Visit note: operator of small pick-and-place units

The customer runs its own assembly line and repairs its own machines. It needs a 180 degree pneumatic angular gripper. Its two fingers swing from parallel to straight out sideways, so the unit can leave the work without a retract axis. Yearly need: 1,000.

**Motion and grip**
- 180 degrees in total, and at least 1 degree per finger past parallel.
- Fully open, nothing may stand ahead of the body's front face.
- 0.54 N m at each finger when parallel, at 0.5 MPa. Payload 0.1 kg.
- 60 cycles a minute, each stroke within 0.2 s.

**Room**
- Body within 45 x 27 mm. Length with fingers closed within 115 mm, span with fingers open within 95 mm.
- At least 18 mm between the parallel fingers. Mass up to 220 g.

**Conditions**
- Filtered air up to 0.6 MPa, proof 0.9 MPa. Fine dust in the hall.
- Hands and trays knock the fingers: allow 100 N at the outer jaw screw, from any side.
- A fitter must be able to change worn fingers and their pivots with hand tools, leaving the air side closed.

**What it must fit** (from the centre of the rear face; x across the width, y through the thickness)
- Rear plate: 19 mm spigot, 1.2 mm high; M4 screws at (-15, 3) and (15, -3); 3 mm pin at (15, 3).
- Side bracket, on either wide face: two M4 screws 29.5 mm apart, 61 mm ahead of the rear face.
- Two M5 air fittings, both on one narrow side.
- The customer's 24 V magnetic switches: square, 6.2 mm wide with a 4 mm neck, slid in from the rear on either wide face. They need 3 to 5 mT.
- Jaws: two M3 screws per finger, 7 mm apart.

The designer's answer:

## What the grip asks of the cylinder

The hard figure is 540 N mm at each parallel finger. At the outer jaw screw, 25 mm from the pivot, that is 540 / 25 = 21.6 N. With 0.1 friction at the jaws, two fingers hold 4.3 N against a payload of 1 N. The other loads are the 100 N knock, 0.9 MPa proof pressure and 60 cycles a minute.

The host's 19 mm spigot limits the bore: the piston goes in through the recess for it, so a 20 mm bore is out. I take 16 mm with a 6 mm rod. At 0.5 MPa it pulls 0.5 x π/4 x (16² - 6²) = 86 N and pushes 100 N. A 12 mm bore would pull only 42 N. The linkage has to find 540 N mm in half of 86 N, less about 8 N of seal drag.

## Turning 12.7 mm of stroke into 92 degrees

A rack between two toothed finger roots gives the same moment over the whole swing. With 39 N per finger it needs a pitch radius of 540 / 39 = 13.8 mm, so 92 degrees takes 22 mm of stroke. Stroke is paid for twice, in the cylinder and in the head. The gripper would grow by about 19 mm to 122 mm, over the limit.

A cam slot puts the moment where the fingers grip. Each finger root is a lever with a straight slot, and a roller on the piston rod's fork runs in it, 6 mm inboard of the pivot. If the slot's line passed through the pivot and swung evenly to 45 degrees either way, the moment would be 43.2 x 6 / cos² 45° = 518 N mm before friction, which is too little.

I therefore move the line 2 mm ahead of the pivot and set it at 60 degrees when the finger is parallel. The roller then works at an arm of (6 - 2 sin 60°) / cos 60° = 8.54 mm. The moment is 43.2 x 8.54 / cos 60° = 737 N mm, or 557 N mm after seal drag and 0.1 friction. The rollers travel from 6.8 mm behind the pivots to 5.9 mm ahead, which turns each finger from -1.3 to 90.8 degrees.

This has two prices. The moment falls to 281 N mm at 20 degrees open, so jaws must be made to meet the work near parallel. And a roller inboard of the pivot opens the finger as it moves forward, so the grip gets the smaller, rod-side area.

## A head that comes apart without opening the cylinder

One body for cylinder and fingers would save a joint. But the switch grooves want an extrusion, while the finger slot and cross-drilled pin seats want milling from all sides. I split it: a 53 mm cylinder and a 30.5 mm head, centred by a 12 mm pilot, clocked by a dowel and held by two M3 screws under the fingers.

A 100 N sideways knock on a closed finger acts 46 mm above the joint. The screws see about 100 x 46 / 11.6 = 400 N together, or 40 MPa each.

The cam slot is open at the lever's tip. With its pivot pin out, an open finger slides off its roller and leaves through the side of the head. The air side stays shut.

## Fingers, pins and rollers

The pivots stand 11.75 mm off centre and the finger bar is 5 x 8 mm. That leaves 20.5 mm between parallel fingers. A knock bends the bar above its root by 100 x 18.8 / (8 x 5² / 6) = 56 MPa.

The cam flank decides the steel. At 0.6 MPa the roller presses with 52 / cos 60° = 104 N. On an 8 mm line under a 3 mm roller this gives 0.418 √(104 x 206,000 / (8 x 1.5)) = about 560 MPa of contact pressure. Aluminium or soft steel would wear, so fingers and fork are case-hardened 16MnCr5.

Pivots and rollers are bought needle rollers, 4 x 21.8 and 3 x 15.8 mm, already hard and ground. A knock on an open finger at its stop loads the roller with 2,500 / 8.17 = 306 N, which bends it to about 210 MPa. Each finger turns in a sintered bronze bush 8 mm long.

The head's pocket is 16.4 mm across and keeps the 15.8 mm rollers in without clips.

## Sealing, guiding and stopping the piston

A 6 mm long bronze bush guides the rod and an acetal ring guides the piston. Normally the two fingers' side forces cancel in the fork. A knock inward on one closed finger leaves 283 x sin 61.3° = 248 N across the rod, 17.2 mm ahead of the bush, and 136 N along it, 5.75 mm off centre. That bends it to (248 x 17.2 + 136 x 5.75) / 20.8 = 243 MPa. The rod seal lies in front of the bush, in a pocket that the head closes. Its wiper lip keeps dust from the open head out of the cylinder.

Urethane washers 1.5 mm thick end both strokes. At the closed stop, about 0.9 mm is left under the fork's ears.

A bonded NdFeB ring on the piston works the switches. I estimate 8 mT in the grooves, to be measured. The 1.5 mm air orifices are wide enough: 201 mm² x 80 mm/s through 1.77 mm² is 9 m/s.

The rear cap is held by a retaining ring. At proof pressure it carries 0.9 x π/4 x 17² = 204 N.

## Making a thousand a year

The cylinder is sawn from a 6063 extrusion, which gives all four undercut grooves for nothing; with the 1.5 mm pilot, a year takes 54.5 m plus saw cuts. The bore steps down from the rear, 19, 17 and 16 mm, so it can be turned in one chucking and the seals pass the ring groove and the rear port untouched.

Head, fingers and fork are milled from bar. Casting dies would be spread over few pieces, and the pin seats and cam flanks need finishing anyway. Head and cylinder are hard anodised. Rod, piston and cap are turned.

## Putting together and repairing

The rod bush goes in from the rear, the rod seal from the front, then the dowel, head and head screws. Rod, fork and rollers are joined and lowered through the head. Each finger slides onto its roller, and its pin is pushed in and locked by two M3 set screws. The piston is bolted on from the rear, then cap and retaining ring follow.

To change a finger, slacken its set screws and drive the pin out with a punch through the 1.2 mm hole in the back face. The new finger brings its own bush. For the rod seal, take off both fingers, open the rear and unbolt the piston while a 2 mm key holds the rod from the front. Fork and rod then draw out forwards, and the head comes off.

No cable or hose is part of the gripper. Both M5 ports are on the left side.

## Check against the visit note

- **Swing:** by the sizes 181.5 degrees, 0.8 over at each finger. Play takes 0.3 and each 0.1 mm at the open stop 0.6, so the 180 aren't shown until the stops' tolerances are worked out. The 1 degree past parallel is to be tested: it is 1.3 by the sizes, of which play at the roller can take 0.045 / 8.8 rad = 0.3.
- **Clear front when open:** to be tested. By the sizes the levers end only 0.2 mm behind the face, and the urethane stop gives a little. If they show, the head must reach further ahead.
- **0.54 N m:** to be tested. The 557 N mm assumes friction of 0.1; at 0.12 it would be 538, and the slot would have to stand steeper than 60 degrees.
- **Payload 0.1 kg:** met near parallel by the sum above. Longer jaws lower the grip.
- **0.2 s stroke, 60 cycles a minute:** to be tested; 12.7 mm at 80 mm/s takes 0.16 s.
- **Room:** met. Body 40 x 24 mm, 103.5 mm long with closed fingers, 82.5 mm across open ones, 20.5 mm between them.
- **Mass:** estimated at 185 g; adding up the pieces gives nearer 200 g. To be weighed against 220.
- **Knock:** to be tested, sideways on the pivot too. The highest bending stress I find, as long as the rod stays tight in its fork, is in the thin prong beside the cam slot. A closed finger knocked inward loads it with 2,500 / 8.85 = 283 N, or 283 x 3.5 / (8 x 1.56² / 6) = 305 MPa. It also tips the rod's joint with 3,260 N mm, 1,230 MPa if the 3 mm thread relief took it alone, so the preload there has to be worked out.
- **Proof pressure:** to be tested. The wall round the 17 mm seat sees 0.9 x 8.5 / 2.95 = 2.6 MPa.
- **Finger change:** met, with the cylinder closed, if a side bracket leaves the pin ends and the holes behind them free, which the customer is to confirm.
- **Mounts, ports and jaws:** met. The 19 mm recess is free 1.5 mm deep for the 1.2 mm spigot, the rear holes lie as asked, the bracket's M4 are 29.5 mm apart at 53 + 8 = 61 mm, and the jaws' M3 7 mm apart. Switch fit and field are to be tried with the customer's own switches.
- **Dust:** to be tested. The head is open in front, so its cams depend on grease and cleaning. A cover or a cleaning interval has to be settled.

Two more weak spots: the cam does not lock, so the grip is lost with the air, and roller clearances allow about 0.09 x 25 / 8.5 = 0.26 mm of free play at the outer jaw screw. Both stay open: if the customer can't let the work drop, the front port needs a pilot-operated check valve; if the play is too much, closer roller fits.

design.py (build123d, millimetres) builds the pieces and their assembly, and ends with product, the parts list, where each made piece names the folder of its shop programs. Its other words: bodies: what moves as one, the first standing still; joins: how the copies of a body hold; joints: a tree, each at 0 in the pose drawn; flexible: thin and springy; stops: copies that meet at the end of a range; loops: pins that close a linkage; order: each copy with the way it comes from, and how far; show: about six seconds of the product at work; stands: false if it is held, hung or bolted down; mounted: what a wall, door or bench holds; along: threaded on before the wire is fixed; part_of: the larger machine; yearly: how many are made in a year; spec: the ratings, loads, sizes and flows of such a product; drives: what moves each axis; tools: tool points with their payload.

FILE: design.py
"""180 degree pneumatic angular gripper: 16 mm bore, double acting, cam drive, separate head."""

from math import acos, asin, atan2, cos, degrees, hypot, pi, radians, sin, tan

from build123d import *


# Shop practice
LEAD_IN = 0.3  # chamfer on bores and shaft ends
SEAL_ANGLE, MILLED_SEAL_ANGLE = 20, 30  # lead-ins that a seal passes, turned and milled
DRILL_POINT = 118
PITCH = {3: 0.5, 4: 0.7, 5: 0.8}  # ISO metric coarse threads
THREAD_MOUTH = 0.1  # countersink beyond a thread's major radius
TAP_RUN_OUT = 1.8  # pitches drilled past a blind thread
REAM_STOCK, REAM_RUN_OUT = 0.2, 0.6  # a reamer's pilot hole is so much smaller, and deeper
PLAY, COATED_PLAY = 0.04, 0.08  # running and slip fits, on the diameter; the second leaves room for the cylinder's hard coat

# Cylinder body: an extrusion with four switch grooves
BODY_W, BODY_T, BODY_L, BODY_CORNER = 39, 23.5, 53, 0.5
GROOVE_X, GROOVE_MOUTH, GROOVE_DEPTH = 12, 4.2, 5
GROOVE_W, GROOVE_LIP = 6.5, 1.5  # square groove for slide-in cylinder switches 6.2 wide (CS1-J, D-Z73 type)
GROOVE_CORNER, LIP_CORNER = 1, 0.3
LINE_W, LINE_DEPTH = 0.7, 0.25  # V line down the middle of each wide face
BORE_D, BORE_END, BORE_LEAD_IN = 16, 44, 0.5
MOUTH_D, MOUTH_DEPTH = 19, 4  # 19 H9 locating recess; the cap's O-ring passes it and the ring groove untouched
CAP_SEAT_D, CAP_SEAT_DEPTH = 17, 11.5  # runs on past the opening port, so that the piston seal clears the orifice
RING_Z, RING_GROOVE_D, RING_GROOVE_W = 1.5, 20, 1.1  # groove to DIN 472
ROD_BUSH_D, ROD_BUSH_L, ROD_BUSH_PRESS = 12, 6, 0.03  # an r7 bush in an H7 seat
ROD_HOLE_D = 7.5  # lets a drift reach the bush
ROD_SEAL_D, ROD_SEAL_ROOM = 9, 2.8  # the pocket opens in front, and the head closes it
PILOT_D, PILOT_H = 12, 1.5  # centres the head
PORT_THREAD, PORT_DEPTH, ORIFICE_D = 5, 5, 1.5  # M5 x 0.8 air ports on the left side
PORTS = [(-3, 10), (3, 39)]  # y, z of the opening and the closing port
MOUNT_THREAD = 4  # M4 x 0.7 for the host's screws
REAR_MOUNTS, REAR_MOUNT_DEPTH = [(-15, 3), (15, -3)], 8
LOCATING_AT, LOCATING_D, LOCATING_DEPTH = (15, 3), 3, 3  # takes the host's ISO 2338 pin
DOWEL_AT, DOWEL_D, DOWEL_L = (10, 3.7), 3, 8  # clocks the head
DOWEL_SEAT_D, DOWEL_SLIP_D, DOWEL_SLIP_DEPTH = 2.98, 3.03, 4.5
SCREW_THREAD, SCREW_HOLE_D, SCREW_BORE_D = 3, 3.4, 6  # ISO 4762 M3
HEAD_SCREWS, HEAD_SCREW_L, HEAD_SCREW_SINK, HEAD_SCREW_DEPTH = [(-13, 0), (13, 0)], 16, 3.2, 8

# Head
HEAD_W, HEAD_T, HEAD_L, HEAD_CHAMFER = 40, 24, 30.5, 0.4
SLOT_W, SLOT_DEPTH, SLOT_LEAD_IN = 8.2, 18, 0.5
PIVOT_X, PIVOT_H = 11.75, 21
RECESS_D, KNOCK_OUT_D = 5.5, 1.2
MOUNT_X, MOUNT_H = 14.75, 8
SET_SCREW_Y, SET_SCREW_THREAD = 8, 3  # one in each cheek
RECESS_DEPTH, MOUNT_DEPTH, SET_SCREW_L = 0.8, 7, 5
POCKET_T = 16.4  # its walls keep the rollers in
EAR_POCKET_W, EAR_POCKET_DEPTH, EAR_POCKET_CORNER = 17.5, 20, 2.1
STEM_POCKET_W, STEM_POCKET_DEPTH, STEM_POCKET_CORNER = 14, 28, 3.5
PILOT_SEAT_DEPTH, ROD_WAY_D = 1.6, 7.5  # the seat's floor backs the rod seal, whose wiper lip stands in the rod way

# Pivot pin and finger bush
PIN_D, PIN_SUNK, PIN_END_R = 4, 0.3, 0.4
PIN_L, PIN_SEAT_D = 21.8, 4.02  # a DIN 5402 needle roller, a slip fit in both cheeks
BUSH_D, BUSH_BORE, BUSH_EDGE, BUSH_PRESS = 6, 4.03, 0.2, 0.03  # the press mandrel sizes the bore as the bush goes in

# Finger: drawn closed, with its pivot at the origin and x outward
FINGER_L, FINGER_T, FINGER_W, FINGER_OFFSET = 29.5, 5, 8, 1
TIP_L, TIP_FLAT, TIP_CORNER = 2.3, 0.8, 0.6
JAW_THREAD, JAW_FROM_TIP, JAW_PITCH = 3, 4.5, 7  # M3 x 0.5 for the user's jaws
HUB_R, HUB_BLEND = 4.5, 3.5
ROOT_L = 7  # up to here the edges have a lead-in for the head's slot
LEVER_ANGLE, LEVER_L, LEVER_END_R, LEVER_TIP = 60, 8.2, 3.2, 10  # the lever points inward and rearward
LEVER_SHIFT = 0.2  # its end lies ahead of the slot's line, which thickens the opening prong
CAM_OFFSET = 2  # the slot's line passes ahead of the pivot, so that it wedges hardest where the fingers grip
CAM_FROM, CAM_ROOT_D, CAM_W = 5.35, 3.1, 3.05  # slot for the roller, open at the lever's tip

# Forked joint: its origin lies midway between the rollers
ROLLER_D, ROLLER_L, ROLLER_ARM = 3, 15.8, 6  # DIN 5402 needle rollers, on a path 6 inboard of the pivots
ROLLER_X = PIVOT_X - ROLLER_ARM
FORK_T, FORK_GAP, FORK_FLOOR, FORK_CORNER, EAR_R = 13.4, 9.4, 4.7, 0.5, 2.75
STEM_W, STEM_L, STEM_BLEND = 8, 5.3, 3.5

# Piston, rod and rear cap
ROD_D, ROD_THREAD, ROD_THREAD_L, ROD_RELIEF_D, ROD_RELIEF_W = 6, 4, 5.3, 3, 1.3
KEY_AF, KEY_DEPTH, KEY_DRILL, KEY_DRILLED, KEY_MOUTH = 2.03, 2, 2.1, 2.6, 0.15  # socket for a 2 mm ISO 2936 key in the threaded end
PISTON_D, PISTON_BODY_L, NOSE_D = 15.7, 10, 10.8
WEAR_Z, WEAR_GROOVE_D, WEAR_GROOVE_W = 1.5, 13, 3
SEAL_Z, SEAL_GROOVE_D, SEAL_GROOVE_W = 6, 11, 2.15
SOCKET_DEPTH, SOCKET_GROOVE_FROM, SOCKET_GROOVE_D, SOCKET_GROOVE_W = 7, 2.5, 8.3, 2  # holds the rod's end
BOLT_L, BOLT_SINK, BOLT_DEPTH = 10, 7, 6.5
CAP_L, CAP_NOSE_D, CAP_NOSE_L, CAP_SPIGOT_D, CAP_SPIGOT_L, CAP_EDGE = 6.5, 12, 1, 5.8, 1.2, 0.2
CAP_FLANGE_T, CAP_GROOVE_Z, CAP_GROOVE_D, CAP_GROOVE_W = 1.3, 3.1, 14.6, 2
PULLER_DEPTH = 4  # blind M3 thread, by which a screw draws the cap out

# Bought parts
RING_T, RING_B, RING_GAP, RING_LUG_D, RING_EYE_D = 1, 2.2, 64, 4.1, 2  # DIN 472 19 x 1
BUMPER_D, BUMPER_T = 11, 1.5
MAGNET_D, MAGNET_BORE, MAGNET_T = 15, 11, 4  # gives about 8 mT in the grooves, where a switch needs 3 to 5
WEAR_RING_W, WEAR_RING_SPLIT = 2.8, 0.8
PISTON_SEAL_W, ROD_SEAL_L, SEAL_SQUEEZE = 1.8, 2.6, 0.15
WIPER_D, WIPER_L = 7.3, 1
CAP_O_RING, ROD_O_RING = (14.5, 1.5), (5.5, 1.5)  # bore and cord

# Travel: the rollers' height above the pivots
CLOSED, OPEN, POSE = -6.8, 5.9, 5.3
PIVOT_Z = BODY_L + PIVOT_H
CAP_Z = RING_Z + RING_T
REAR_BUMPER_Z = CAP_Z + CAP_L + CAP_NOSE_L
PISTON_L = round(BORE_END - REAR_BUMPER_Z - 2 * BUMPER_T - (OPEN - CLOSED), 3)
PISTON_Z = REAR_BUMPER_Z + BUMPER_T + POSE - CLOSED
ROD_Z = PISTON_Z + PISTON_L - SOCKET_DEPTH
JOINT_Z = PIVOT_Z + POSE
ROD_L = round(JOINT_Z - FORK_FLOOR - STEM_L - ROD_Z, 3)
HEAD_SCREW_H = HEAD_L - SLOT_DEPTH - HEAD_SCREW_SINK
PIN_Y = PIN_SUNK - HEAD_T / 2
JAW_HOLES = [FINGER_L - JAW_FROM_TIP - k * JAW_PITCH for k in range(2)]
SEAL_LEAD, BORE_LEAD = (step / tan(radians(SEAL_ANGLE)) for step in (LEAD_IN, BORE_LEAD_IN))
SIDES = (1, -1)
ON_BASE = (Align.CENTER, Align.CENTER, Align.MIN)


def opening(height):
    """Each finger's angle from parallel, with the rollers at this height."""
    return LEVER_ANGLE + degrees(atan2(height, ROLLER_ARM) - asin(CAM_OFFSET / hypot(height, ROLLER_ARM)))


def polar(r, angle, centre=(0, 0)):
    return centre[0] + r * cos(radians(angle)), centre[1] + r * sin(radians(angle))


def point_length(d):
    return d / 2 / tan(radians(DRILL_POINT / 2))


def turned(*profile):
    """A solid of revolution about z, from (diameter, z) corners."""
    with BuildPart() as solid:
        with BuildSketch(Plane.XZ):
            with BuildLine():
                Polyline(*[(d / 2, z) for d, z in profile], close=True)
            make_face()
        revolve(axis=Axis.Z)
    return solid.part


def blind_hole(d, depth, drill, drilled, mouth):
    """The room of a hole under z = 0: countersunk mouth, finished length, and the drill's run-out and point."""
    return turned((0, 0), (d + 2 * mouth, 0), (d, -mouth), (d, -depth), (drill, -depth), (drill, -drilled), (0, -drilled - point_length(drill)))


def tap_drill(thread, depth):
    """Diameter and depth of the hole under a blind thread."""
    return thread - PITCH[thread], round(depth + TAP_RUN_OUT * PITCH[thread], 1)


def ream_drill(d, depth):
    """Diameter and depth of the hole under a blind reamed seat."""
    return round(d - REAM_STOCK, 1), depth + REAM_RUN_OUT


def tapped_hole(thread, depth):
    return blind_hole(thread, depth, *tap_drill(thread, depth), THREAD_MOUTH)


def reamed_hole(d, depth):
    return blind_hole(d, depth, *ream_drill(d, depth), LEAD_IN)


def body_corners():
    """The extrusion's outline as (x, y, corner radius), anticlockwise."""
    face, lip, floor = BODY_T / 2, BODY_T / 2 - GROOVE_LIP, BODY_T / 2 - GROOVE_DEPTH
    wall = [(GROOVE_MOUTH / 2, face, LIP_CORNER), (GROOVE_MOUTH / 2, lip, LIP_CORNER), (GROOVE_W / 2, lip, LIP_CORNER), (GROOVE_W / 2, floor, GROOVE_CORNER)]
    groove = [(GROOVE_X + x, y, r) for x, y, r in wall] + [(GROOVE_X - x, y, r) for x, y, r in wall[::-1]]
    quarter = [(BODY_W / 2, face, BODY_CORNER), *groove, (LINE_W / 2, face, 0)]
    half = [*quarter, (0, face - LINE_DEPTH, 0), *[(-x, y, r) for x, y, r in quarter[::-1]]]
    return half + [(-x, -y, r) for x, y, r in half]


def body_section():
    corners = body_corners()
    with BuildSketch() as section:
        Polygon(*[(x, y) for x, y, _ in corners], align=None)
        for radius in (GROOVE_CORNER, BODY_CORNER, LIP_CORNER):
            fillet([v for v in section.vertices() if any(r == radius and hypot(v.X - x, v.Y - y) < 0.01 for x, y, r in corners)], radius)
    return section.sketch


def bore_profile():
    """Mouth, cap seat and bore as (diameter, z), each with its lead-in."""
    return [(MOUTH_D + 2 * LEAD_IN, 0), (MOUTH_D, LEAD_IN), (MOUTH_D, MOUTH_DEPTH),
            (CAP_SEAT_D + 2 * BORE_LEAD_IN, MOUTH_DEPTH), (CAP_SEAT_D, MOUTH_DEPTH + BORE_LEAD), (CAP_SEAT_D, CAP_SEAT_DEPTH),
            (BORE_D, CAP_SEAT_DEPTH + BORE_LEAD), (BORE_D, BORE_END)]


def make_cylinder_body():
    section = body_section()
    bush_end, top = BORE_END + ROD_BUSH_L, BODY_L + PILOT_H
    bore = turned(
        (0, 0), *bore_profile(),
        (ROD_BUSH_D + 2 * LEAD_IN, BORE_END), (ROD_BUSH_D, BORE_END + LEAD_IN), (ROD_BUSH_D, bush_end),
        (ROD_HOLE_D, bush_end), (ROD_HOLE_D, top - ROD_SEAL_ROOM), (ROD_SEAL_D, top - ROD_SEAL_ROOM),
        (ROD_SEAL_D, top - LEAD_IN / tan(radians(MILLED_SEAL_ANGLE))), (ROD_SEAL_D + 2 * LEAD_IN, top), (0, top))
    port, mount, screw = tapped_hole(PORT_THREAD, PORT_DEPTH), tapped_hole(MOUNT_THREAD, REAR_MOUNT_DEPTH), tapped_hole(SCREW_THREAD, HEAD_SCREW_DEPTH)
    locating, dowel = reamed_hole(LOCATING_D, LOCATING_DEPTH), reamed_hole(DOWEL_SEAT_D, DOWEL_L / 2)
    with BuildPart() as body:
        extrude(section, amount=BODY_L)
        # Pilot for the head
        with Locations((0, 0, BODY_L)):
            Cylinder((PILOT_D - COATED_PLAY) / 2, PILOT_H, align=ON_BASE)
        chamfer(body.edges().group_by(Axis.Z)[-1], LEAD_IN)
        # Mouth, cap seat, bore, bush seat, seal pocket and ring groove
        add(bore, mode=Mode.SUBTRACT)
        with Locations((0, 0, RING_Z)):
            Cylinder(RING_GROOVE_D / 2, RING_GROOVE_W, align=ON_BASE, mode=Mode.SUBTRACT)
        # Air ports
        with Locations(*[Plane((-BODY_W / 2, y, z), z_dir=(-1, 0, 0)) for y, z in PORTS]):
            add(port, mode=Mode.SUBTRACT)
            Hole(ORIFICE_D / 2, BODY_W / 2)
        # Rear face
        with Locations(*[Plane((*at, 0), z_dir=(0, 0, -1)) for at in REAR_MOUNTS]):
            add(mount, mode=Mode.SUBTRACT)
        with Locations(Plane((*LOCATING_AT, 0), z_dir=(0, 0, -1))):
            add(locating, mode=Mode.SUBTRACT)
        # Front face
        with Locations(*[(*at, BODY_L) for at in HEAD_SCREWS]):
            add(screw, mode=Mode.SUBTRACT)
        with Locations((*DOWEL_AT, BODY_L)):
            add(dowel, mode=Mode.SUBTRACT)
    return body.part


def make_head():
    mount, dowel = tapped_hole(MOUNT_THREAD, MOUNT_DEPTH), reamed_hole(DOWEL_SLIP_D, DOWEL_SLIP_DEPTH)
    pin_seat = reamed_hole(PIN_SEAT_D, PIN_SUNK + PIN_L - RECESS_DEPTH)
    pilot_seat = turned((0, 0), (PILOT_D + 2 * LEAD_IN, 0), (PILOT_D, LEAD_IN), (PILOT_D, PILOT_SEAT_DEPTH), (0, PILOT_SEAT_DEPTH))
    with BuildPart() as head:
        Box(HEAD_W, HEAD_T, HEAD_L, align=ON_BASE)
        chamfer(head.edges(), HEAD_CHAMFER)
        # Finger slot, and the pocket for the ears and the stem of the forked joint
        top = Plane.XY.offset(HEAD_L)
        with BuildSketch(top):
            Rectangle(HEAD_W, SLOT_W)
        extrude(amount=-SLOT_DEPTH, mode=Mode.SUBTRACT)
        with BuildSketch(top):
            RectangleRounded(EAR_POCKET_W, POCKET_T, EAR_POCKET_CORNER)
        extrude(amount=-EAR_POCKET_DEPTH, mode=Mode.SUBTRACT)
        with BuildSketch(top):
            RectangleRounded(STEM_POCKET_W, POCKET_T, STEM_POCKET_CORNER)
        extrude(amount=-STEM_POCKET_DEPTH, mode=Mode.SUBTRACT)
        # Lead-in round the mouth of slot and pocket
        with BuildSketch(top.offset(-LEAD_IN)):
            Rectangle(HEAD_W, SLOT_W)
        extrude(amount=LEAD_IN, taper=-45, mode=Mode.SUBTRACT)
        with BuildSketch(top.offset(-LEAD_IN)):
            RectangleRounded(EAR_POCKET_W, POCKET_T, EAR_POCKET_CORNER)
        extrude(amount=LEAD_IN, taper=-45, mode=Mode.SUBTRACT)
        # Lead-in round the slot on both sides, where the fingers go in
        for side in SIDES:
            with BuildSketch(Plane((side * (HEAD_W / 2 - SLOT_LEAD_IN), 0, HEAD_L), x_dir=(0, 1, 0), z_dir=(side, 0, 0))):
                Rectangle(SLOT_W, 2 * SLOT_DEPTH)
            extrude(amount=SLOT_LEAD_IN, taper=-45, mode=Mode.SUBTRACT)
        # Joint face: pilot seat, rod way, dowel hole and screw holes
        add(pilot_seat, mode=Mode.SUBTRACT)
        Hole(ROD_WAY_D / 2, HEAD_L)
        with Locations(Plane((*DOWEL_AT, 0), z_dir=(0, 0, -1))):
            add(dowel, mode=Mode.SUBTRACT)
        with Locations(*[(*at, HEAD_L - SLOT_DEPTH) for at in HEAD_SCREWS]):
            CounterBoreHole(SCREW_HOLE_D / 2, SCREW_BORE_D / 2, HEAD_SCREW_SINK, HEAD_L)
        # Pin seats: recessed in front, blind behind but for a knock-out hole
        with Locations(*[Plane((side * PIVOT_X, RECESS_DEPTH - HEAD_T / 2, PIVOT_H), z_dir=(0, -1, 0)) for side in SIDES]):
            Cylinder(RECESS_D / 2, RECESS_DEPTH, align=ON_BASE, mode=Mode.SUBTRACT)
            add(pin_seat, mode=Mode.SUBTRACT)
            Hole(KNOCK_OUT_D / 2, HEAD_T)
        # Set screw threads in both cheeks
        with Locations(*[Plane((side * HEAD_W / 2, face * SET_SCREW_Y, PIVOT_H), z_dir=(side, 0, 0)) for side in SIDES for face in SIDES]):
            CounterSinkHole(SET_SCREW_THREAD / 2, SET_SCREW_THREAD / 2 + THREAD_MOUTH, HEAD_W / 2 - PIVOT_X, 90)
        # M4 mounting threads in both wide faces
        with Locations(*[Plane((side * MOUNT_X, face * HEAD_T / 2, MOUNT_H), z_dir=(0, face, 0)) for side in SIDES for face in SIDES]):
            add(mount, mode=Mode.SUBTRACT)
    return head.part


def finger_outline(blend=HUB_BLEND):
    """Bar, hub and cam lever, in x and z."""
    end = on_lever(LEVER_L, -LEVER_SHIFT)
    way, flank = degrees(atan2(end[1], end[0])), degrees(acos((HUB_R - LEVER_END_R) / hypot(*end)))
    inner, outer = FINGER_OFFSET - FINGER_T / 2, FINGER_OFFSET + FINGER_T / 2
    with BuildSketch() as outline:
        Polygon((inner, 0), (outer, 0), (outer, FINGER_L - TIP_L), (FINGER_OFFSET + TIP_FLAT / 2, FINGER_L),
                (FINGER_OFFSET - TIP_FLAT / 2, FINGER_L), (inner, FINGER_L - TIP_L), align=None)
        fillet(outline.vertices().filter_by_position(Axis.Y, HUB_R, FINGER_L), TIP_CORNER)
        Circle(HUB_R)
        fillet([v for v in outline.vertices() if 1 < v.Y < HUB_R], blend)
        Polygon(polar(HUB_R, way - flank), polar(LEVER_END_R, way - flank, end), polar(LEVER_END_R, way + flank, end), polar(HUB_R, way + flank), align=None)
        with Locations(end):
            Circle(LEVER_END_R)
        with Locations(on_lever(LEVER_TIP + HUB_R / 2)):
            Rectangle(HUB_R, 2 * HUB_R, rotation=LEVER_ANGLE, mode=Mode.SUBTRACT)
    return outline.sketch


def on_lever(along, across=0):
    """A point of the finger, in x and z, from its place along and across the cam slot."""
    return polar(across - CAM_OFFSET, 270 + LEVER_ANGLE, polar(along, 180 + LEVER_ANGLE))


def cam_flanks(width=CAM_W):
    """In along one flank from the flared mouth, and out along the other."""
    flank = [(LEVER_TIP + LEAD_IN, width / 2 + 2 * LEAD_IN), (LEVER_TIP - LEAD_IN, width / 2), (CAM_FROM, width / 2)]
    return [on_lever(a, c) for a, c in flank] + [on_lever(a, -c) for a, c in flank[::-1]]


def cam_slot():
    """Open, so that a finger slides off its roller once its pin is out; the drilled root lets the grinding wheel run out."""
    with BuildSketch() as slot:
        Polygon(*cam_flanks(), align=None)
        with Locations(on_lever(CAM_FROM)):
            Circle(CAM_ROOT_D / 2)
    return slot.sketch


def make_finger():
    outline, slot = finger_outline(), cam_slot()
    with BuildPart() as finger:
        # The root is chamfered, and the bar keeps its square edges
        with BuildSketch(Plane.XZ):
            add(outline)
        extrude(amount=FINGER_W / 2, both=True)
        chamfer(finger.faces().filter_by(Axis.Y).edges(), LEAD_IN)
        with BuildSketch(Plane.XZ):
            add(outline)
            split(bisect_by=Plane((0, ROOT_L, 0), z_dir=(0, 1, 0)))
        extrude(amount=FINGER_W / 2, both=True)
        # Cam slot
        with BuildSketch(Plane.XZ):
            add(slot)
        extrude(amount=FINGER_W / 2, both=True, mode=Mode.SUBTRACT)
        # Seat for the bush
        with Locations(*[Plane((0, side * FINGER_W / 2, 0), z_dir=(0, side, 0)) for side in SIDES]):
            CounterSinkHole(BUSH_D / 2, BUSH_D / 2 + LEAD_IN, FINGER_W, 90)
        # M3 threads for the user's jaw
        with Locations(*[Plane((FINGER_OFFSET + FINGER_T / 2, 0, z), z_dir=(1, 0, 0)) for z in JAW_HOLES]):
            CounterSinkHole(JAW_THREAD / 2, JAW_THREAD / 2 + THREAD_MOUTH, FINGER_T, 90)
    return finger.part


def make_pivot_pin():
    """A bought needle roller."""
    with BuildPart() as pin:
        Cylinder(PIN_D / 2, PIN_L, align=ON_BASE)
        fillet(pin.edges().filter_by(GeomType.CIRCLE), PIN_END_R)
    return pin.part


def ear_flank():
    """The right ear's straight underside, in x and z: from the stem's blend to the ear's round."""
    ear, root = (ROLLER_X, 0), (STEM_W / 2, -FORK_FLOOR)
    angle = degrees(atan2(root[1], root[0] - ROLLER_X) + acos(EAR_R / hypot(root[0] - ROLLER_X, root[1])))
    return polar(STEM_BLEND * tan(radians(-angle / 2)), angle + 90, root), polar(EAR_R, angle, ear)


def joint_outline():
    """Two ears on a stem, in x and z."""
    ear, root, touch = (ROLLER_X, 0), (STEM_W / 2, -FORK_FLOOR), ear_flank()[1]
    with BuildSketch() as outline:
        with BuildLine():
            Polyline((0, -FORK_FLOOR - STEM_L), (STEM_W / 2, -FORK_FLOOR - STEM_L), root, touch)
            ThreePointArc(touch, polar(EAR_R, 0, ear), polar(EAR_R, 90, ear))
            Line(polar(EAR_R, 90, ear), (0, EAR_R))
            mirror(about=Plane.YZ)
        make_face()
        fillet([v for v in outline.vertices() if abs(v.Y + FORK_FLOOR) < 0.01], STEM_BLEND)
    return outline.sketch


def make_forked_joint():
    outline = joint_outline()
    with BuildPart() as joint:
        # Two cheeks, with a lead-in on the inside too
        for side in SIDES:
            with BuildSketch(Plane.XZ.offset(side * FORK_GAP / 2)):
                add(outline)
            extrude(amount=side * (FORK_T - FORK_GAP) / 2)
        chamfer(joint.faces().filter_by(Axis.Y).edges(), LEAD_IN)
        # The stem between them
        with BuildSketch(Plane.XZ):
            add(outline)
            split(bisect_by=Plane((0, ear_flank()[0][1], 0), z_dir=(0, -1, 0)))
        extrude(amount=FORK_GAP / 2 + LEAD_IN, both=True)
        # The fork takes both finger levers
        with BuildSketch(Plane.YZ):
            RectangleRounded(FORK_GAP, 2 * FORK_FLOOR, FORK_CORNER)
        extrude(amount=PIVOT_X, both=True, mode=Mode.SUBTRACT)
        with Locations(*[Plane((side * ROLLER_X, face * FORK_T / 2, 0), z_dir=(0, face, 0)) for side in SIDES for face in SIDES]):
            CounterSinkHole((ROLLER_D + PLAY) / 2, (ROLLER_D + PLAY) / 2 + LEAD_IN, FORK_T / 2, 90)
        with Locations(Plane((0, 0, -FORK_FLOOR - STEM_L), z_dir=(0, 0, -1))):
            CounterSinkHole(ROD_THREAD / 2, ROD_THREAD / 2 + THREAD_MOUTH, STEM_L, 90)
    return joint.part


def make_rod():
    d, tip, relief = ROD_D - PLAY, ROD_L + ROD_THREAD_L, ROD_L + ROD_RELIEF_W
    start = (ROD_THREAD - ROD_RELIEF_D) / 2
    blank = turned((0, 0), (d - 2 * LEAD_IN, 0), (d, SEAL_LEAD), (d, ROD_L), (ROD_RELIEF_D, ROD_L), (ROD_RELIEF_D, relief),
                   (ROD_THREAD, relief), (ROD_THREAD, tip - start), (ROD_RELIEF_D, tip), (0, tip))
    bolt = tapped_hole(SCREW_THREAD, BOLT_DEPTH)
    pilot = turned((0, 0), (KEY_DRILL + 2 * KEY_MOUTH, 0), (KEY_DRILL, -KEY_MOUTH), (KEY_DRILL, -KEY_DRILLED), (0, -KEY_DRILLED - point_length(KEY_DRILL)))
    with BuildPart() as rod:
        add(blank)
        with Locations(Plane((0, 0, 0), z_dir=(0, 0, -1))):
            add(bolt, mode=Mode.SUBTRACT)
        # A key turns it through the fork: the wiper runs over the whole shank, which has no room for flats
        with Locations((0, 0, tip)):
            add(pilot, mode=Mode.SUBTRACT)
        with BuildSketch(Plane.XY.offset(tip)):
            RegularPolygon(KEY_AF / 2, 6, major_radius=False)
        extrude(amount=-KEY_DEPTH, mode=Mode.SUBTRACT)
    return rod.part


def make_piston():
    with BuildPart() as piston:
        Cylinder(PISTON_D / 2, PISTON_BODY_L, align=ON_BASE)
        chamfer(piston.edges().filter_by(GeomType.CIRCLE), LEAD_IN)
        # The magnet is glued round the nose, and the bumper on its end
        Cylinder(NOSE_D / 2, PISTON_L, align=ON_BASE)
        chamfer(piston.edges().group_by(Axis.Z)[-1], LEAD_IN)
        # Grooves for the wear ring and the seal
        for z, d, w in ((WEAR_Z, WEAR_GROOVE_D, WEAR_GROOVE_W), (SEAL_Z, SEAL_GROOVE_D, SEAL_GROOVE_W)):
            with BuildSketch(Plane.XY.offset(z)):
                Circle(BORE_D / 2)
                Circle(d / 2, mode=Mode.SUBTRACT)
            extrude(amount=w, mode=Mode.SUBTRACT)
        # Socket for the rod, with its O-ring groove
        with Locations((0, 0, PISTON_L)):
            CounterSinkHole(ROD_D / 2, ROD_D / 2 + LEAD_IN, SOCKET_DEPTH, 90)
        with Locations((0, 0, PISTON_L - SOCKET_GROOVE_FROM - SOCKET_GROOVE_W)):
            Cylinder(SOCKET_GROOVE_D / 2, SOCKET_GROOVE_W, align=ON_BASE, mode=Mode.SUBTRACT)
        # Bolt hole
        with Locations(Plane((0, 0, 0), z_dir=(0, 0, -1))):
            CounterSinkHole(SCREW_BORE_D / 2, SCREW_BORE_D / 2 + LEAD_IN, BOLT_SINK, 90)
            Hole(SCREW_HOLE_D / 2, PISTON_L)
    return piston.part


def make_rear_cap():
    flange, d, nose = MOUTH_D - COATED_PLAY, CAP_SEAT_D - COATED_PLAY, CAP_L + CAP_NOSE_L
    blank = turned((0, 0), (flange - 2 * CAP_EDGE, 0), (flange, CAP_EDGE), (flange, CAP_FLANGE_T - LEAD_IN), (flange - 2 * LEAD_IN, CAP_FLANGE_T),
                   (d, CAP_FLANGE_T), (d, CAP_L - SEAL_LEAD), (d - 2 * LEAD_IN, CAP_L), (0, CAP_L))
    puller = tapped_hole(SCREW_THREAD, PULLER_DEPTH)
    with BuildPart() as cap:
        # The flange lies between the retaining ring and the mouth's shoulder
        add(blank)
        with BuildSketch(Plane.XY.offset(CAP_GROOVE_Z)):
            Circle(CAP_SEAT_D / 2)
            Circle(CAP_GROOVE_D / 2, mode=Mode.SUBTRACT)
        extrude(amount=CAP_GROOVE_W, mode=Mode.SUBTRACT)
        # The nose leaves the opening port clear, and its spigot centres the bumper
        for diameter, height in ((CAP_NOSE_D, nose), (CAP_SPIGOT_D, nose + CAP_SPIGOT_L)):
            Cylinder(diameter / 2, height, align=ON_BASE)
            chamfer(cap.edges().group_by(Axis.Z)[-1], LEAD_IN)
        with Locations(Plane((0, 0, 0), z_dir=(0, 0, -1))):
            add(puller, mode=Mode.SUBTRACT)
    return cap.part


def make_ring(inside, outside, length, edge=0):
    """A bought bush, magnet or bumper."""
    with BuildPart() as ring:
        with BuildSketch():
            Circle(outside / 2)
            Circle(inside / 2, mode=Mode.SUBTRACT)
        extrude(amount=length)
        if edge:
            chamfer(ring.edges().filter_by(GeomType.CIRCLE), edge)
    return ring.part


def make_wear_ring():
    with BuildPart() as ring:
        add(make_ring(WEAR_GROOVE_D, BORE_D - COATED_PLAY, WEAR_RING_W))
        with Locations((BORE_D / 2, 0, 0)):
            Box(BORE_D / 2, WEAR_RING_SPLIT, WEAR_RING_W, align=ON_BASE, mode=Mode.SUBTRACT)
    return ring.part


def make_piston_seal():
    with BuildPart() as seal:
        with BuildSketch(Plane.XZ):
            with Locations(((BORE_D + SEAL_GROOVE_D) / 4, 0)):
                SlotOverall((BORE_D - SEAL_GROOVE_D) / 2 + 2 * SEAL_SQUEEZE, PISTON_SEAL_W)
        revolve(axis=Axis.Z)
    return seal.part


def make_rod_seal():
    """A U-cup, its lips toward -z, with a wiper lip on its heel."""
    inside, outside, middle, lip = ROD_D - 2 * SEAL_SQUEEZE, ROD_SEAL_D + 2 * SEAL_SQUEEZE, (ROD_D + ROD_SEAL_D) / 2, 0.4
    return turned((inside + lip, 0), (middle - 2 * lip, 0), (middle, ROD_SEAL_L / 2), (middle + 2 * lip, 0), (outside - lip, 0),
                  (outside, lip), (ROD_SEAL_D, ROD_SEAL_L), (WIPER_D, ROD_SEAL_L), (ROD_D + lip, ROD_SEAL_L + WIPER_L), (inside, ROD_SEAL_L + WIPER_L),
                  (ROD_D + lip, ROD_SEAL_L), (ROD_D, ROD_SEAL_L - lip), (inside, lip))


def make_o_ring(bore, cord):
    with BuildPart() as ring:
        Torus((bore + cord) / 2, cord / 2)
    return ring.part


def make_retaining_ring():
    # As it sits in its groove
    lugs = [polar((MOUTH_D - RING_LUG_D) / 2, side * RING_GAP / 2) for side in SIDES]
    with BuildPart() as ring:
        with BuildSketch():
            Circle(RING_GROOVE_D / 2)
            Circle(RING_GROOVE_D / 2 - RING_B, mode=Mode.SUBTRACT)
            Polygon((0, 0), polar(MOUTH_D, -RING_GAP / 2), polar(MOUTH_D, RING_GAP / 2), align=None, mode=Mode.SUBTRACT)
            with Locations(*lugs):
                Circle(RING_LUG_D / 2)
                Circle(RING_EYE_D / 2, mode=Mode.SUBTRACT)
        extrude(amount=RING_T)
    return ring.part


def make_pin(d, length):
    """A bought dowel or needle roller."""
    with BuildPart() as pin:
        Cylinder(d / 2, length, align=ON_BASE)
        chamfer(pin.edges().filter_by(GeomType.CIRCLE), LEAD_IN)
    return pin.part


def make_cap_screw(length, head_d=5.5, head_h=3, key=2.5):
    """ISO 4762 M3."""
    with BuildPart() as screw:
        Cylinder(head_d / 2, head_h, align=ON_BASE)
        with Locations((0, 0, -length)):
            Cylinder(SCREW_THREAD / 2, length, align=ON_BASE)
        chamfer(screw.edges().group_by(Axis.Z)[0] + screw.edges().group_by(Axis.Z)[-1], LEAD_IN)
        with BuildSketch(Plane.XY.offset(head_h)):
            RegularPolygon(key / 2, 6, major_radius=False)
        extrude(amount=-head_h / 2, mode=Mode.SUBTRACT)
    return screw.part


def make_set_screw(key=1.5, socket=2, point=0.36):
    """ISO 4026 M3."""
    with BuildPart() as screw:
        with Locations((0, 0, -SET_SCREW_L)):
            Cylinder(SET_SCREW_THREAD / 2, SET_SCREW_L, align=ON_BASE)
        chamfer(screw.edges().group_by(Axis.Z)[0], point)
        with BuildSketch():
            RegularPolygon(key / 2, 6, major_radius=False)
        extrude(amount=-socket, mode=Mode.SUBTRACT)
    return screw.part


if __name__ == "__main__":
    finger, pin, set_screw = make_finger(), make_pivot_pin(), make_set_screw()
    bush = make_ring(BUSH_BORE, BUSH_D + BUSH_PRESS, FINGER_W, BUSH_EDGE)
    roller, head_screw = make_pin(ROLLER_D, ROLLER_L), make_cap_screw(HEAD_SCREW_L)
    bumper = make_ring(ROD_D, BUMPER_D, BUMPER_T)
    fingers = [Rot(0, 0, turn) * Pos(PIVOT_X, 0, PIVOT_Z) * Rot(0, opening(POSE), 0) for turn in (0, 180)]
    piston = Pos(0, 0, PISTON_Z)
    set_screws = [(PIVOT_X + PIN_D / 2 + SET_SCREW_L, y) for y in (-SET_SCREW_Y, SET_SCREW_Y)]
    assembly = Compound(children=[
        Location((0, 0, 0)) * make_cylinder_body(),  # Cylinder body-1
        Pos(0, 0, BODY_L) * make_head(),  # Head-1
        Pos(*DOWEL_AT, BODY_L - DOWEL_L / 2) * make_pin(DOWEL_D, DOWEL_L),  # Dowel-1
        *[Pos(*at, BODY_L + HEAD_SCREW_H) * head_screw for at in HEAD_SCREWS],  # Head screw
        *[place * finger for place in fingers],  # Finger
        *[place * Pos(0, FINGER_W / 2, 0) * Rot(90, 0, 0) * bush for place in fingers],  # Finger bush
        *[Pos(side * PIVOT_X, PIN_Y, PIVOT_Z) * Rot(-90, 0, 0) * pin for side in SIDES],  # Pivot pin
        *[Pos(side * x, y, PIVOT_Z) * Rot(0, side * 90, 0) * set_screw for side in SIDES for x, y in set_screws],  # Set screw
        Pos(0, 0, JOINT_Z) * make_forked_joint(),  # Forked joint-1
        *[Pos(side * ROLLER_X, -ROLLER_L / 2, JOINT_Z) * Rot(-90, 0, 0) * roller for side in SIDES],  # Needle roller
        Pos(0, 0, ROD_Z) * make_rod(),  # Rod-1
        Pos(0, 0, BORE_END) * make_ring(ROD_D, ROD_BUSH_D + ROD_BUSH_PRESS, ROD_BUSH_L, LEAD_IN),  # Rod bush-1
        Pos(0, 0, BODY_L + PILOT_SEAT_DEPTH - ROD_SEAL_L) * make_rod_seal(),  # Rod seal-1
        piston * make_piston(),  # Piston-1
        piston * Pos(0, 0, WEAR_Z + (WEAR_GROOVE_W - WEAR_RING_W) / 2) * make_wear_ring(),  # Wear ring-1
        piston * Pos(0, 0, SEAL_Z + SEAL_GROOVE_W / 2) * make_piston_seal(),  # Piston seal-1
        piston * Pos(0, 0, PISTON_BODY_L) * make_ring(MAGNET_BORE, MAGNET_D, MAGNET_T),  # Magnet ring-1
        piston * Pos(0, 0, PISTON_L - SOCKET_GROOVE_FROM - SOCKET_GROOVE_W / 2) * make_o_ring(*ROD_O_RING),  # Rod O-ring-1
        piston * Pos(0, 0, BOLT_SINK) * Rot(180, 0, 0) * make_cap_screw(BOLT_L),  # Piston bolt-1
        piston * Pos(0, 0, PISTON_L) * bumper,  # Bumper-1
        Pos(0, 0, REAR_BUMPER_Z) * bumper,  # Bumper-2
        Pos(0, 0, CAP_Z) * make_rear_cap(),  # Rear cap-1
        Pos(0, 0, CAP_Z + CAP_GROOVE_Z + CAP_GROOVE_W / 2) * make_o_ring(*CAP_O_RING),  # Cap O-ring-1
        Pos(0, 0, RING_Z) * make_retaining_ring(),  # Retaining ring-1
    ])

# Output: the closing pull at the rated pressure, and the opening push at the highest
RATED_MPA, PEAK_MPA, PROOF_BAR = 0.5, 0.6, 9
PULL = RATED_MPA * pi / 4 * (BORE_D**2 - ROD_D**2)
PUSH = PEAK_MPA * pi / 4 * BORE_D**2
FRICTION, SEAL_DRAG = 0.1, 8  # greased steel, and N at both moving seals
# N mm at each parallel finger: 737 before friction and 557 after it; the moment halves by 20 degrees open
SLOPE = radians(LEVER_ANGLE)
CAM_ARM = (ROLLER_ARM - CAM_OFFSET * sin(SLOPE)) / cos(SLOPE)
IDEAL_MOMENT = PULL / 2 * CAM_ARM / cos(SLOPE)
GRIP_MOMENT = (PULL - SEAL_DRAG) / 2 * (CAM_ARM - FRICTION * PIN_D / 2) / (cos(SLOPE) + FRICTION * sin(SLOPE))
RATED_MOMENT = 540
assert GRIP_MOMENT >= RATED_MOMENT
KNOCK = 100  # N from a hand or a knock on one finger
SWING = [opening(CLOSED) - opening(POSE), opening(OPEN) - opening(POSE)]
JAW_X, JAW_Z = polar(JAW_HOLES[0], 90 - opening(POSE), polar(FINGER_OFFSET, -opening(POSE), (PIVOT_X, PIVOT_Z)))
ROLLER_ALONG = (ROLLER_ARM**2 + POSE**2 - CAM_OFFSET**2) ** 0.5
OFF_X, OFF_Z = polar(LEVER_TIP + ROLLER_D / 2 - ROLLER_ALONG, LEVER_ANGLE - opening(POSE))  # a finger's way off its roller, along the slot
UP, DOWN, FRONT, BACK, RIGHT, LEFT = [0, 0, 1], [0, 0, -1], [0, -1, 0], [0, 1, 0], [1, 0, 0], [-1, 0, 0]


def thread(male, d, start, end):
    return {"male": male, "d": d, "pitch": PITCH[d], "from": [0, 0, start], "to": [0, 0, end]}


def put(copies, way, travel):
    return {"put": copies, "from": way, "travel": travel}


product = {
    "name": "180 degree pneumatic angular gripper",
    "yearly": 1000,
    "pieces": {
        "Cylinder body": {"folder": "cylinder_body", "material": "aluminium 6063-T6", "finish": "matt hard anodised aluminium"},
        "Head": {"folder": "head", "material": "aluminium 6061-T6", "finish": "#47462f hard anodised aluminium"},
        "Finger": {"folder": "finger", "material": "case-hardening steel 16MnCr5", "finish": "blackened steel"},
        "Forked joint": {"folder": "forked_joint", "material": "case-hardening steel 16MnCr5", "finish": "blackened steel",
                         "threads": [thread(False, ROD_THREAD, -FORK_FLOOR - STEM_L, -FORK_FLOOR)]},
        "Rod": {"folder": "rod", "material": "stainless steel 420", "finish": "stainless steel",
                "threads": [thread(True, ROD_THREAD, ROD_L + ROD_THREAD_L, ROD_L + ROD_RELIEF_W)]},
        "Piston": {"folder": "piston", "material": "aluminium 6061-T6", "finish": "anodised aluminium"},
        "Rear cap": {"folder": "rear_cap", "material": "aluminium 6061-T6", "finish": "anodised aluminium"},
        "Finger bush": {"bought": "sintered bronze plain bearing bush 4 x 6 x 8", "material": "sintered bronze", "finish": "bronze"},
        "Pivot pin": {"bought": "needle roller DIN 5402 4 x 21.8, hardened and ground", "material": "bearing steel 100Cr6", "finish": "steel"},
        "Needle roller": {"bought": "needle roller DIN 5402 3 x 15.8, hardened and ground", "material": "bearing steel 100Cr6", "finish": "steel"},
        "Rod bush": {"bought": "sintered bronze plain bearing bush 6 x 12 x 6", "material": "sintered bronze", "finish": "bronze"},
        "Rod seal": {"bought": "pneumatic U-cup rod seal with wiper lip 6 x 9 x 3.6 NBR", "material": "rubber NBR", "finish": "black rubber"},
        "Piston seal": {"bought": "double-acting pneumatic piston seal 16 x 11 x 1.8 NBR", "material": "rubber NBR", "finish": "black rubber"},
        "Wear ring": {"bought": "split piston wear ring 16 x 13 x 2.8", "material": "acetal (POM)", "finish": "white plastic", "flexible": True},
        "Magnet ring": {"bought": "bonded NdFeB ring magnet 15 x 11 x 4, axial, Br 0.65 T", "material": "bonded NdFeB", "finish": "black paint", "grams": 2},
        "Bumper": {"bought": "urethane bumper washer 6 x 11 x 1.5", "material": "polyurethane rubber", "finish": "#d9a441 rubber"},
        "Rod O-ring": {"bought": "ORING {}x{}".format(*ROD_O_RING), "material": "rubber NBR"},
        "Cap O-ring": {"bought": "ORING {}x{}".format(*CAP_O_RING), "material": "rubber NBR"},
        "Retaining ring": {"bought": "internal retaining ring (circlip) DIN 472 19 x 1", "material": "spring steel", "finish": "zinc steel", "flexible": True},
        "Head screw": {"bought": f"ISO4762 M{SCREW_THREAD}x{HEAD_SCREW_L}", "finish": "blackened steel"},
        "Piston bolt": {"bought": f"ISO4762 M{SCREW_THREAD}x{BOLT_L}", "finish": "stainless steel"},
        "Set screw": {"bought": f"ISO4026 M{SET_SCREW_THREAD}x{SET_SCREW_L}", "finish": "blackened steel"},
        "Dowel": {"bought": f"ISO2338 {DOWEL_D}x{DOWEL_L}"},
    },
    "bodies": {
        "frame": ["Cylinder body-1", "Head-1"],
        "piston": ["Piston-1", "Wear ring-1", "Piston seal-1", "Magnet ring-1", "Rod O-ring-1", "Piston bolt-1", "Bumper-1",
                   "Rod-1", "Forked joint-1", "Needle roller-1", "Needle roller-2"],
        "right finger": ["Finger-1", "Finger bush-1"],
        "left finger": ["Finger-2", "Finger bush-2"],
    },
    "joins": [
        ["Rod bush-1", "Cylinder body-1", "press"],
        ["Dowel-1", "Cylinder body-1", "press"],
        *[[f"Finger bush-{k + 1}", f"Finger-{k + 1}", "press"] for k in range(2)],
        ["Retaining ring-1", "Cylinder body-1", "snap"],  # 20.5 across when free, it springs out against its groove
        ["Magnet ring-1", "Piston-1", "glue"],
        ["Bumper-1", "Piston-1", "glue"],
        ["Bumper-2", "Rear cap-1", "glue"],
        ["Rod-1", "Forked joint-1", "glue"],
        ["Piston bolt-1", "Rod-1", "glue"],
        *[[f"Head screw-{k + 1}", "Cylinder body-1", "glue"] for k in range(2)],
        *[[f"Set screw-{k + 1}", "Head-1", "glue"] for k in range(4)],
    ],
    "joints": [
        {"name": "piston", "type": "slide", "on": "frame", "moves": "piston", "at": [0, 0, PISTON_Z], "axis": UP, "range": [CLOSED - POSE, OPEN - POSE]},
        {"name": "right finger", "type": "hinge", "on": "frame", "moves": "right finger", "at": [PIVOT_X, 0, PIVOT_Z], "axis": BACK, "range": SWING},
        {"name": "left finger", "type": "hinge", "on": "frame", "moves": "left finger", "at": [-PIVOT_X, 0, PIVOT_Z], "axis": FRONT, "range": SWING},
    ],
    "loops": [
        {"type": "slot", "between": [name, "piston"], "at": [side * ROLLER_X, 0, JOINT_Z], "axis": BACK, "along": [side * OFF_X, 0, OFF_Z]}
        for name, side in zip(("right finger", "left finger"), SIDES)
    ],
    "stops": [
        {"joint": "piston", "at": CLOSED - POSE, "between": ["Piston-1", "Bumper-2"]},
        {"joint": "piston", "at": OPEN - POSE, "between": ["Bumper-1", "Rod bush-1"]},
    ],
    # Supply: filtered air at 0.15 to 0.6 MPa from the host's 5/2 valve; the rear port opens, the front port closes.
    # There is no electric rail, board or cable: the user's 24 V switches slide into the grooves and read the piston's magnet.
    "drives": [{"joint": "piston", "by": ["Cylinder body-1", "Piston-1"], "rated": round(PULL), "peak": round(PUSH), "speed": 80}],
    # The work is held between the user's jaws on both fingers; its whole weight is put on one finger's outer jaw thread
    "tools": [{"on": "Finger-1", "at": [JAW_X, 0, JAW_Z], "payload_kg": 0.1}],
    "order": [
        {"put": ["Cylinder body-1"]},
        put(["Rod bush-1"], DOWN, 55),
        put(["Rod seal-1"], UP, 8),
        put(["Dowel-1"], UP, 10),
        put(["Head-1"], UP, 10),
        put(["Head screw-1", "Head screw-2"], UP, 40),
        {"group": "rod", "steps": [{"put": ["Forked joint-1"]}, put(["Rod-1"], DOWN, 10), put(["Needle roller-1", "Needle roller-2"], FRONT, 20)]},
        put(["@rod"], UP, 55),
        {"group": "right finger", "steps": [{"put": ["Finger-1"]}, put(["Finger bush-1"], FRONT, 10)]},
        {"group": "left finger", "steps": [{"put": ["Finger-2"]}, put(["Finger bush-2"], FRONT, 10)]},
        {"put": ["@right finger"], "path": [[OFF_X, 0, OFF_Z], [HEAD_W / 2, 0, 0]]},
        {"put": ["@left finger"], "path": [[-OFF_X, 0, OFF_Z], [-HEAD_W / 2, 0, 0]]},
        put(["Pivot pin-1", "Pivot pin-2"], FRONT, 25),
        put(["Set screw-1", "Set screw-2"], RIGHT, 10),
        put(["Set screw-3", "Set screw-4"], LEFT, 10),
        {"group": "piston", "steps": [
            {"put": ["Piston-1"]},
            put(["Rod O-ring-1"], UP, 8),
            put(["Piston seal-1"], UP, 15),
            put(["Wear ring-1"], DOWN, 8),
            put(["Magnet ring-1"], UP, 12),
            put(["Bumper-1"], UP, 5),
        ]},
        put(["@piston"], DOWN, 45),
        put(["Piston bolt-1"], DOWN, 45),
        {"group": "cap", "steps": [{"put": ["Rear cap-1"]}, put(["Cap O-ring-1"], UP, 10), put(["Bumper-2"], UP, 5)]},
        put(["@cap"], DOWN, 15),
        put(["Retaining ring-1"], DOWN, 5),
    ],
    "show": [
        {"move": {"piston": OPEN - POSE}, "seconds": 0.5},
        {"move": {"piston": CLOSED - POSE}, "seconds": 1.5},
        {"move": {"piston": OPEN - POSE}, "seconds": 1.5},
        {"move": {"piston": CLOSED - POSE}, "seconds": 1.2},
        {"move": {"piston": 0}, "seconds": 1.2},
    ],
    "stands": False,
    "mounted": ["Cylinder body-1"],
    "part_of": "pick-and-place unit",
    "spec": {
        "grams": 185,
        "size": [2 * (PIVOT_X + FINGER_L), HEAD_T, BODY_L + HEAD_L],
        "mates": [["Cylinder body-1", "M5"], ["Cylinder body-1", "M4"], ["Head-1", "M4"], ["Finger-1", "M3"], ["Finger-2", "M3"]],
        # Each finger has half of the pull; its moment is rated at the closed end of the swing, where it grips
        "work": [{"drive": "piston", "by": "fluid", "out": name, "travel": 90, "newtons": RATED_MOMENT, "rated": round(PULL / 2)}
                 for name in ("right finger", "left finger")],
        "loads": [
            {"in": "Cylinder body-1", "bar": PROOF_BAR},
            *[{"on": "Finger-1", "newtons": KNOCK, "way": way, "at": [JAW_X, 0, JAW_Z]} for way in (DOWN, BACK)],
            *[{"joint": name, "newton_metres": round(IDEAL_MOMENT * PEAK_MPA / RATED_MPA / 1000, 2)} for name in ("right finger", "left finger")],
        ],
        # Each chamber is a dead end that fills and vents through its own port; "out" is a point in the chamber
        "flows": [
            {"of": "air", "bar": 10 * PEAK_MPA, "in": [1 - BODY_W / 2, y, z], "out": [-(BORE_D + CAP_NOSE_D) / 4, 0, z], "bore": 1.2}
            for y, z in PORTS
        ],
    },
}
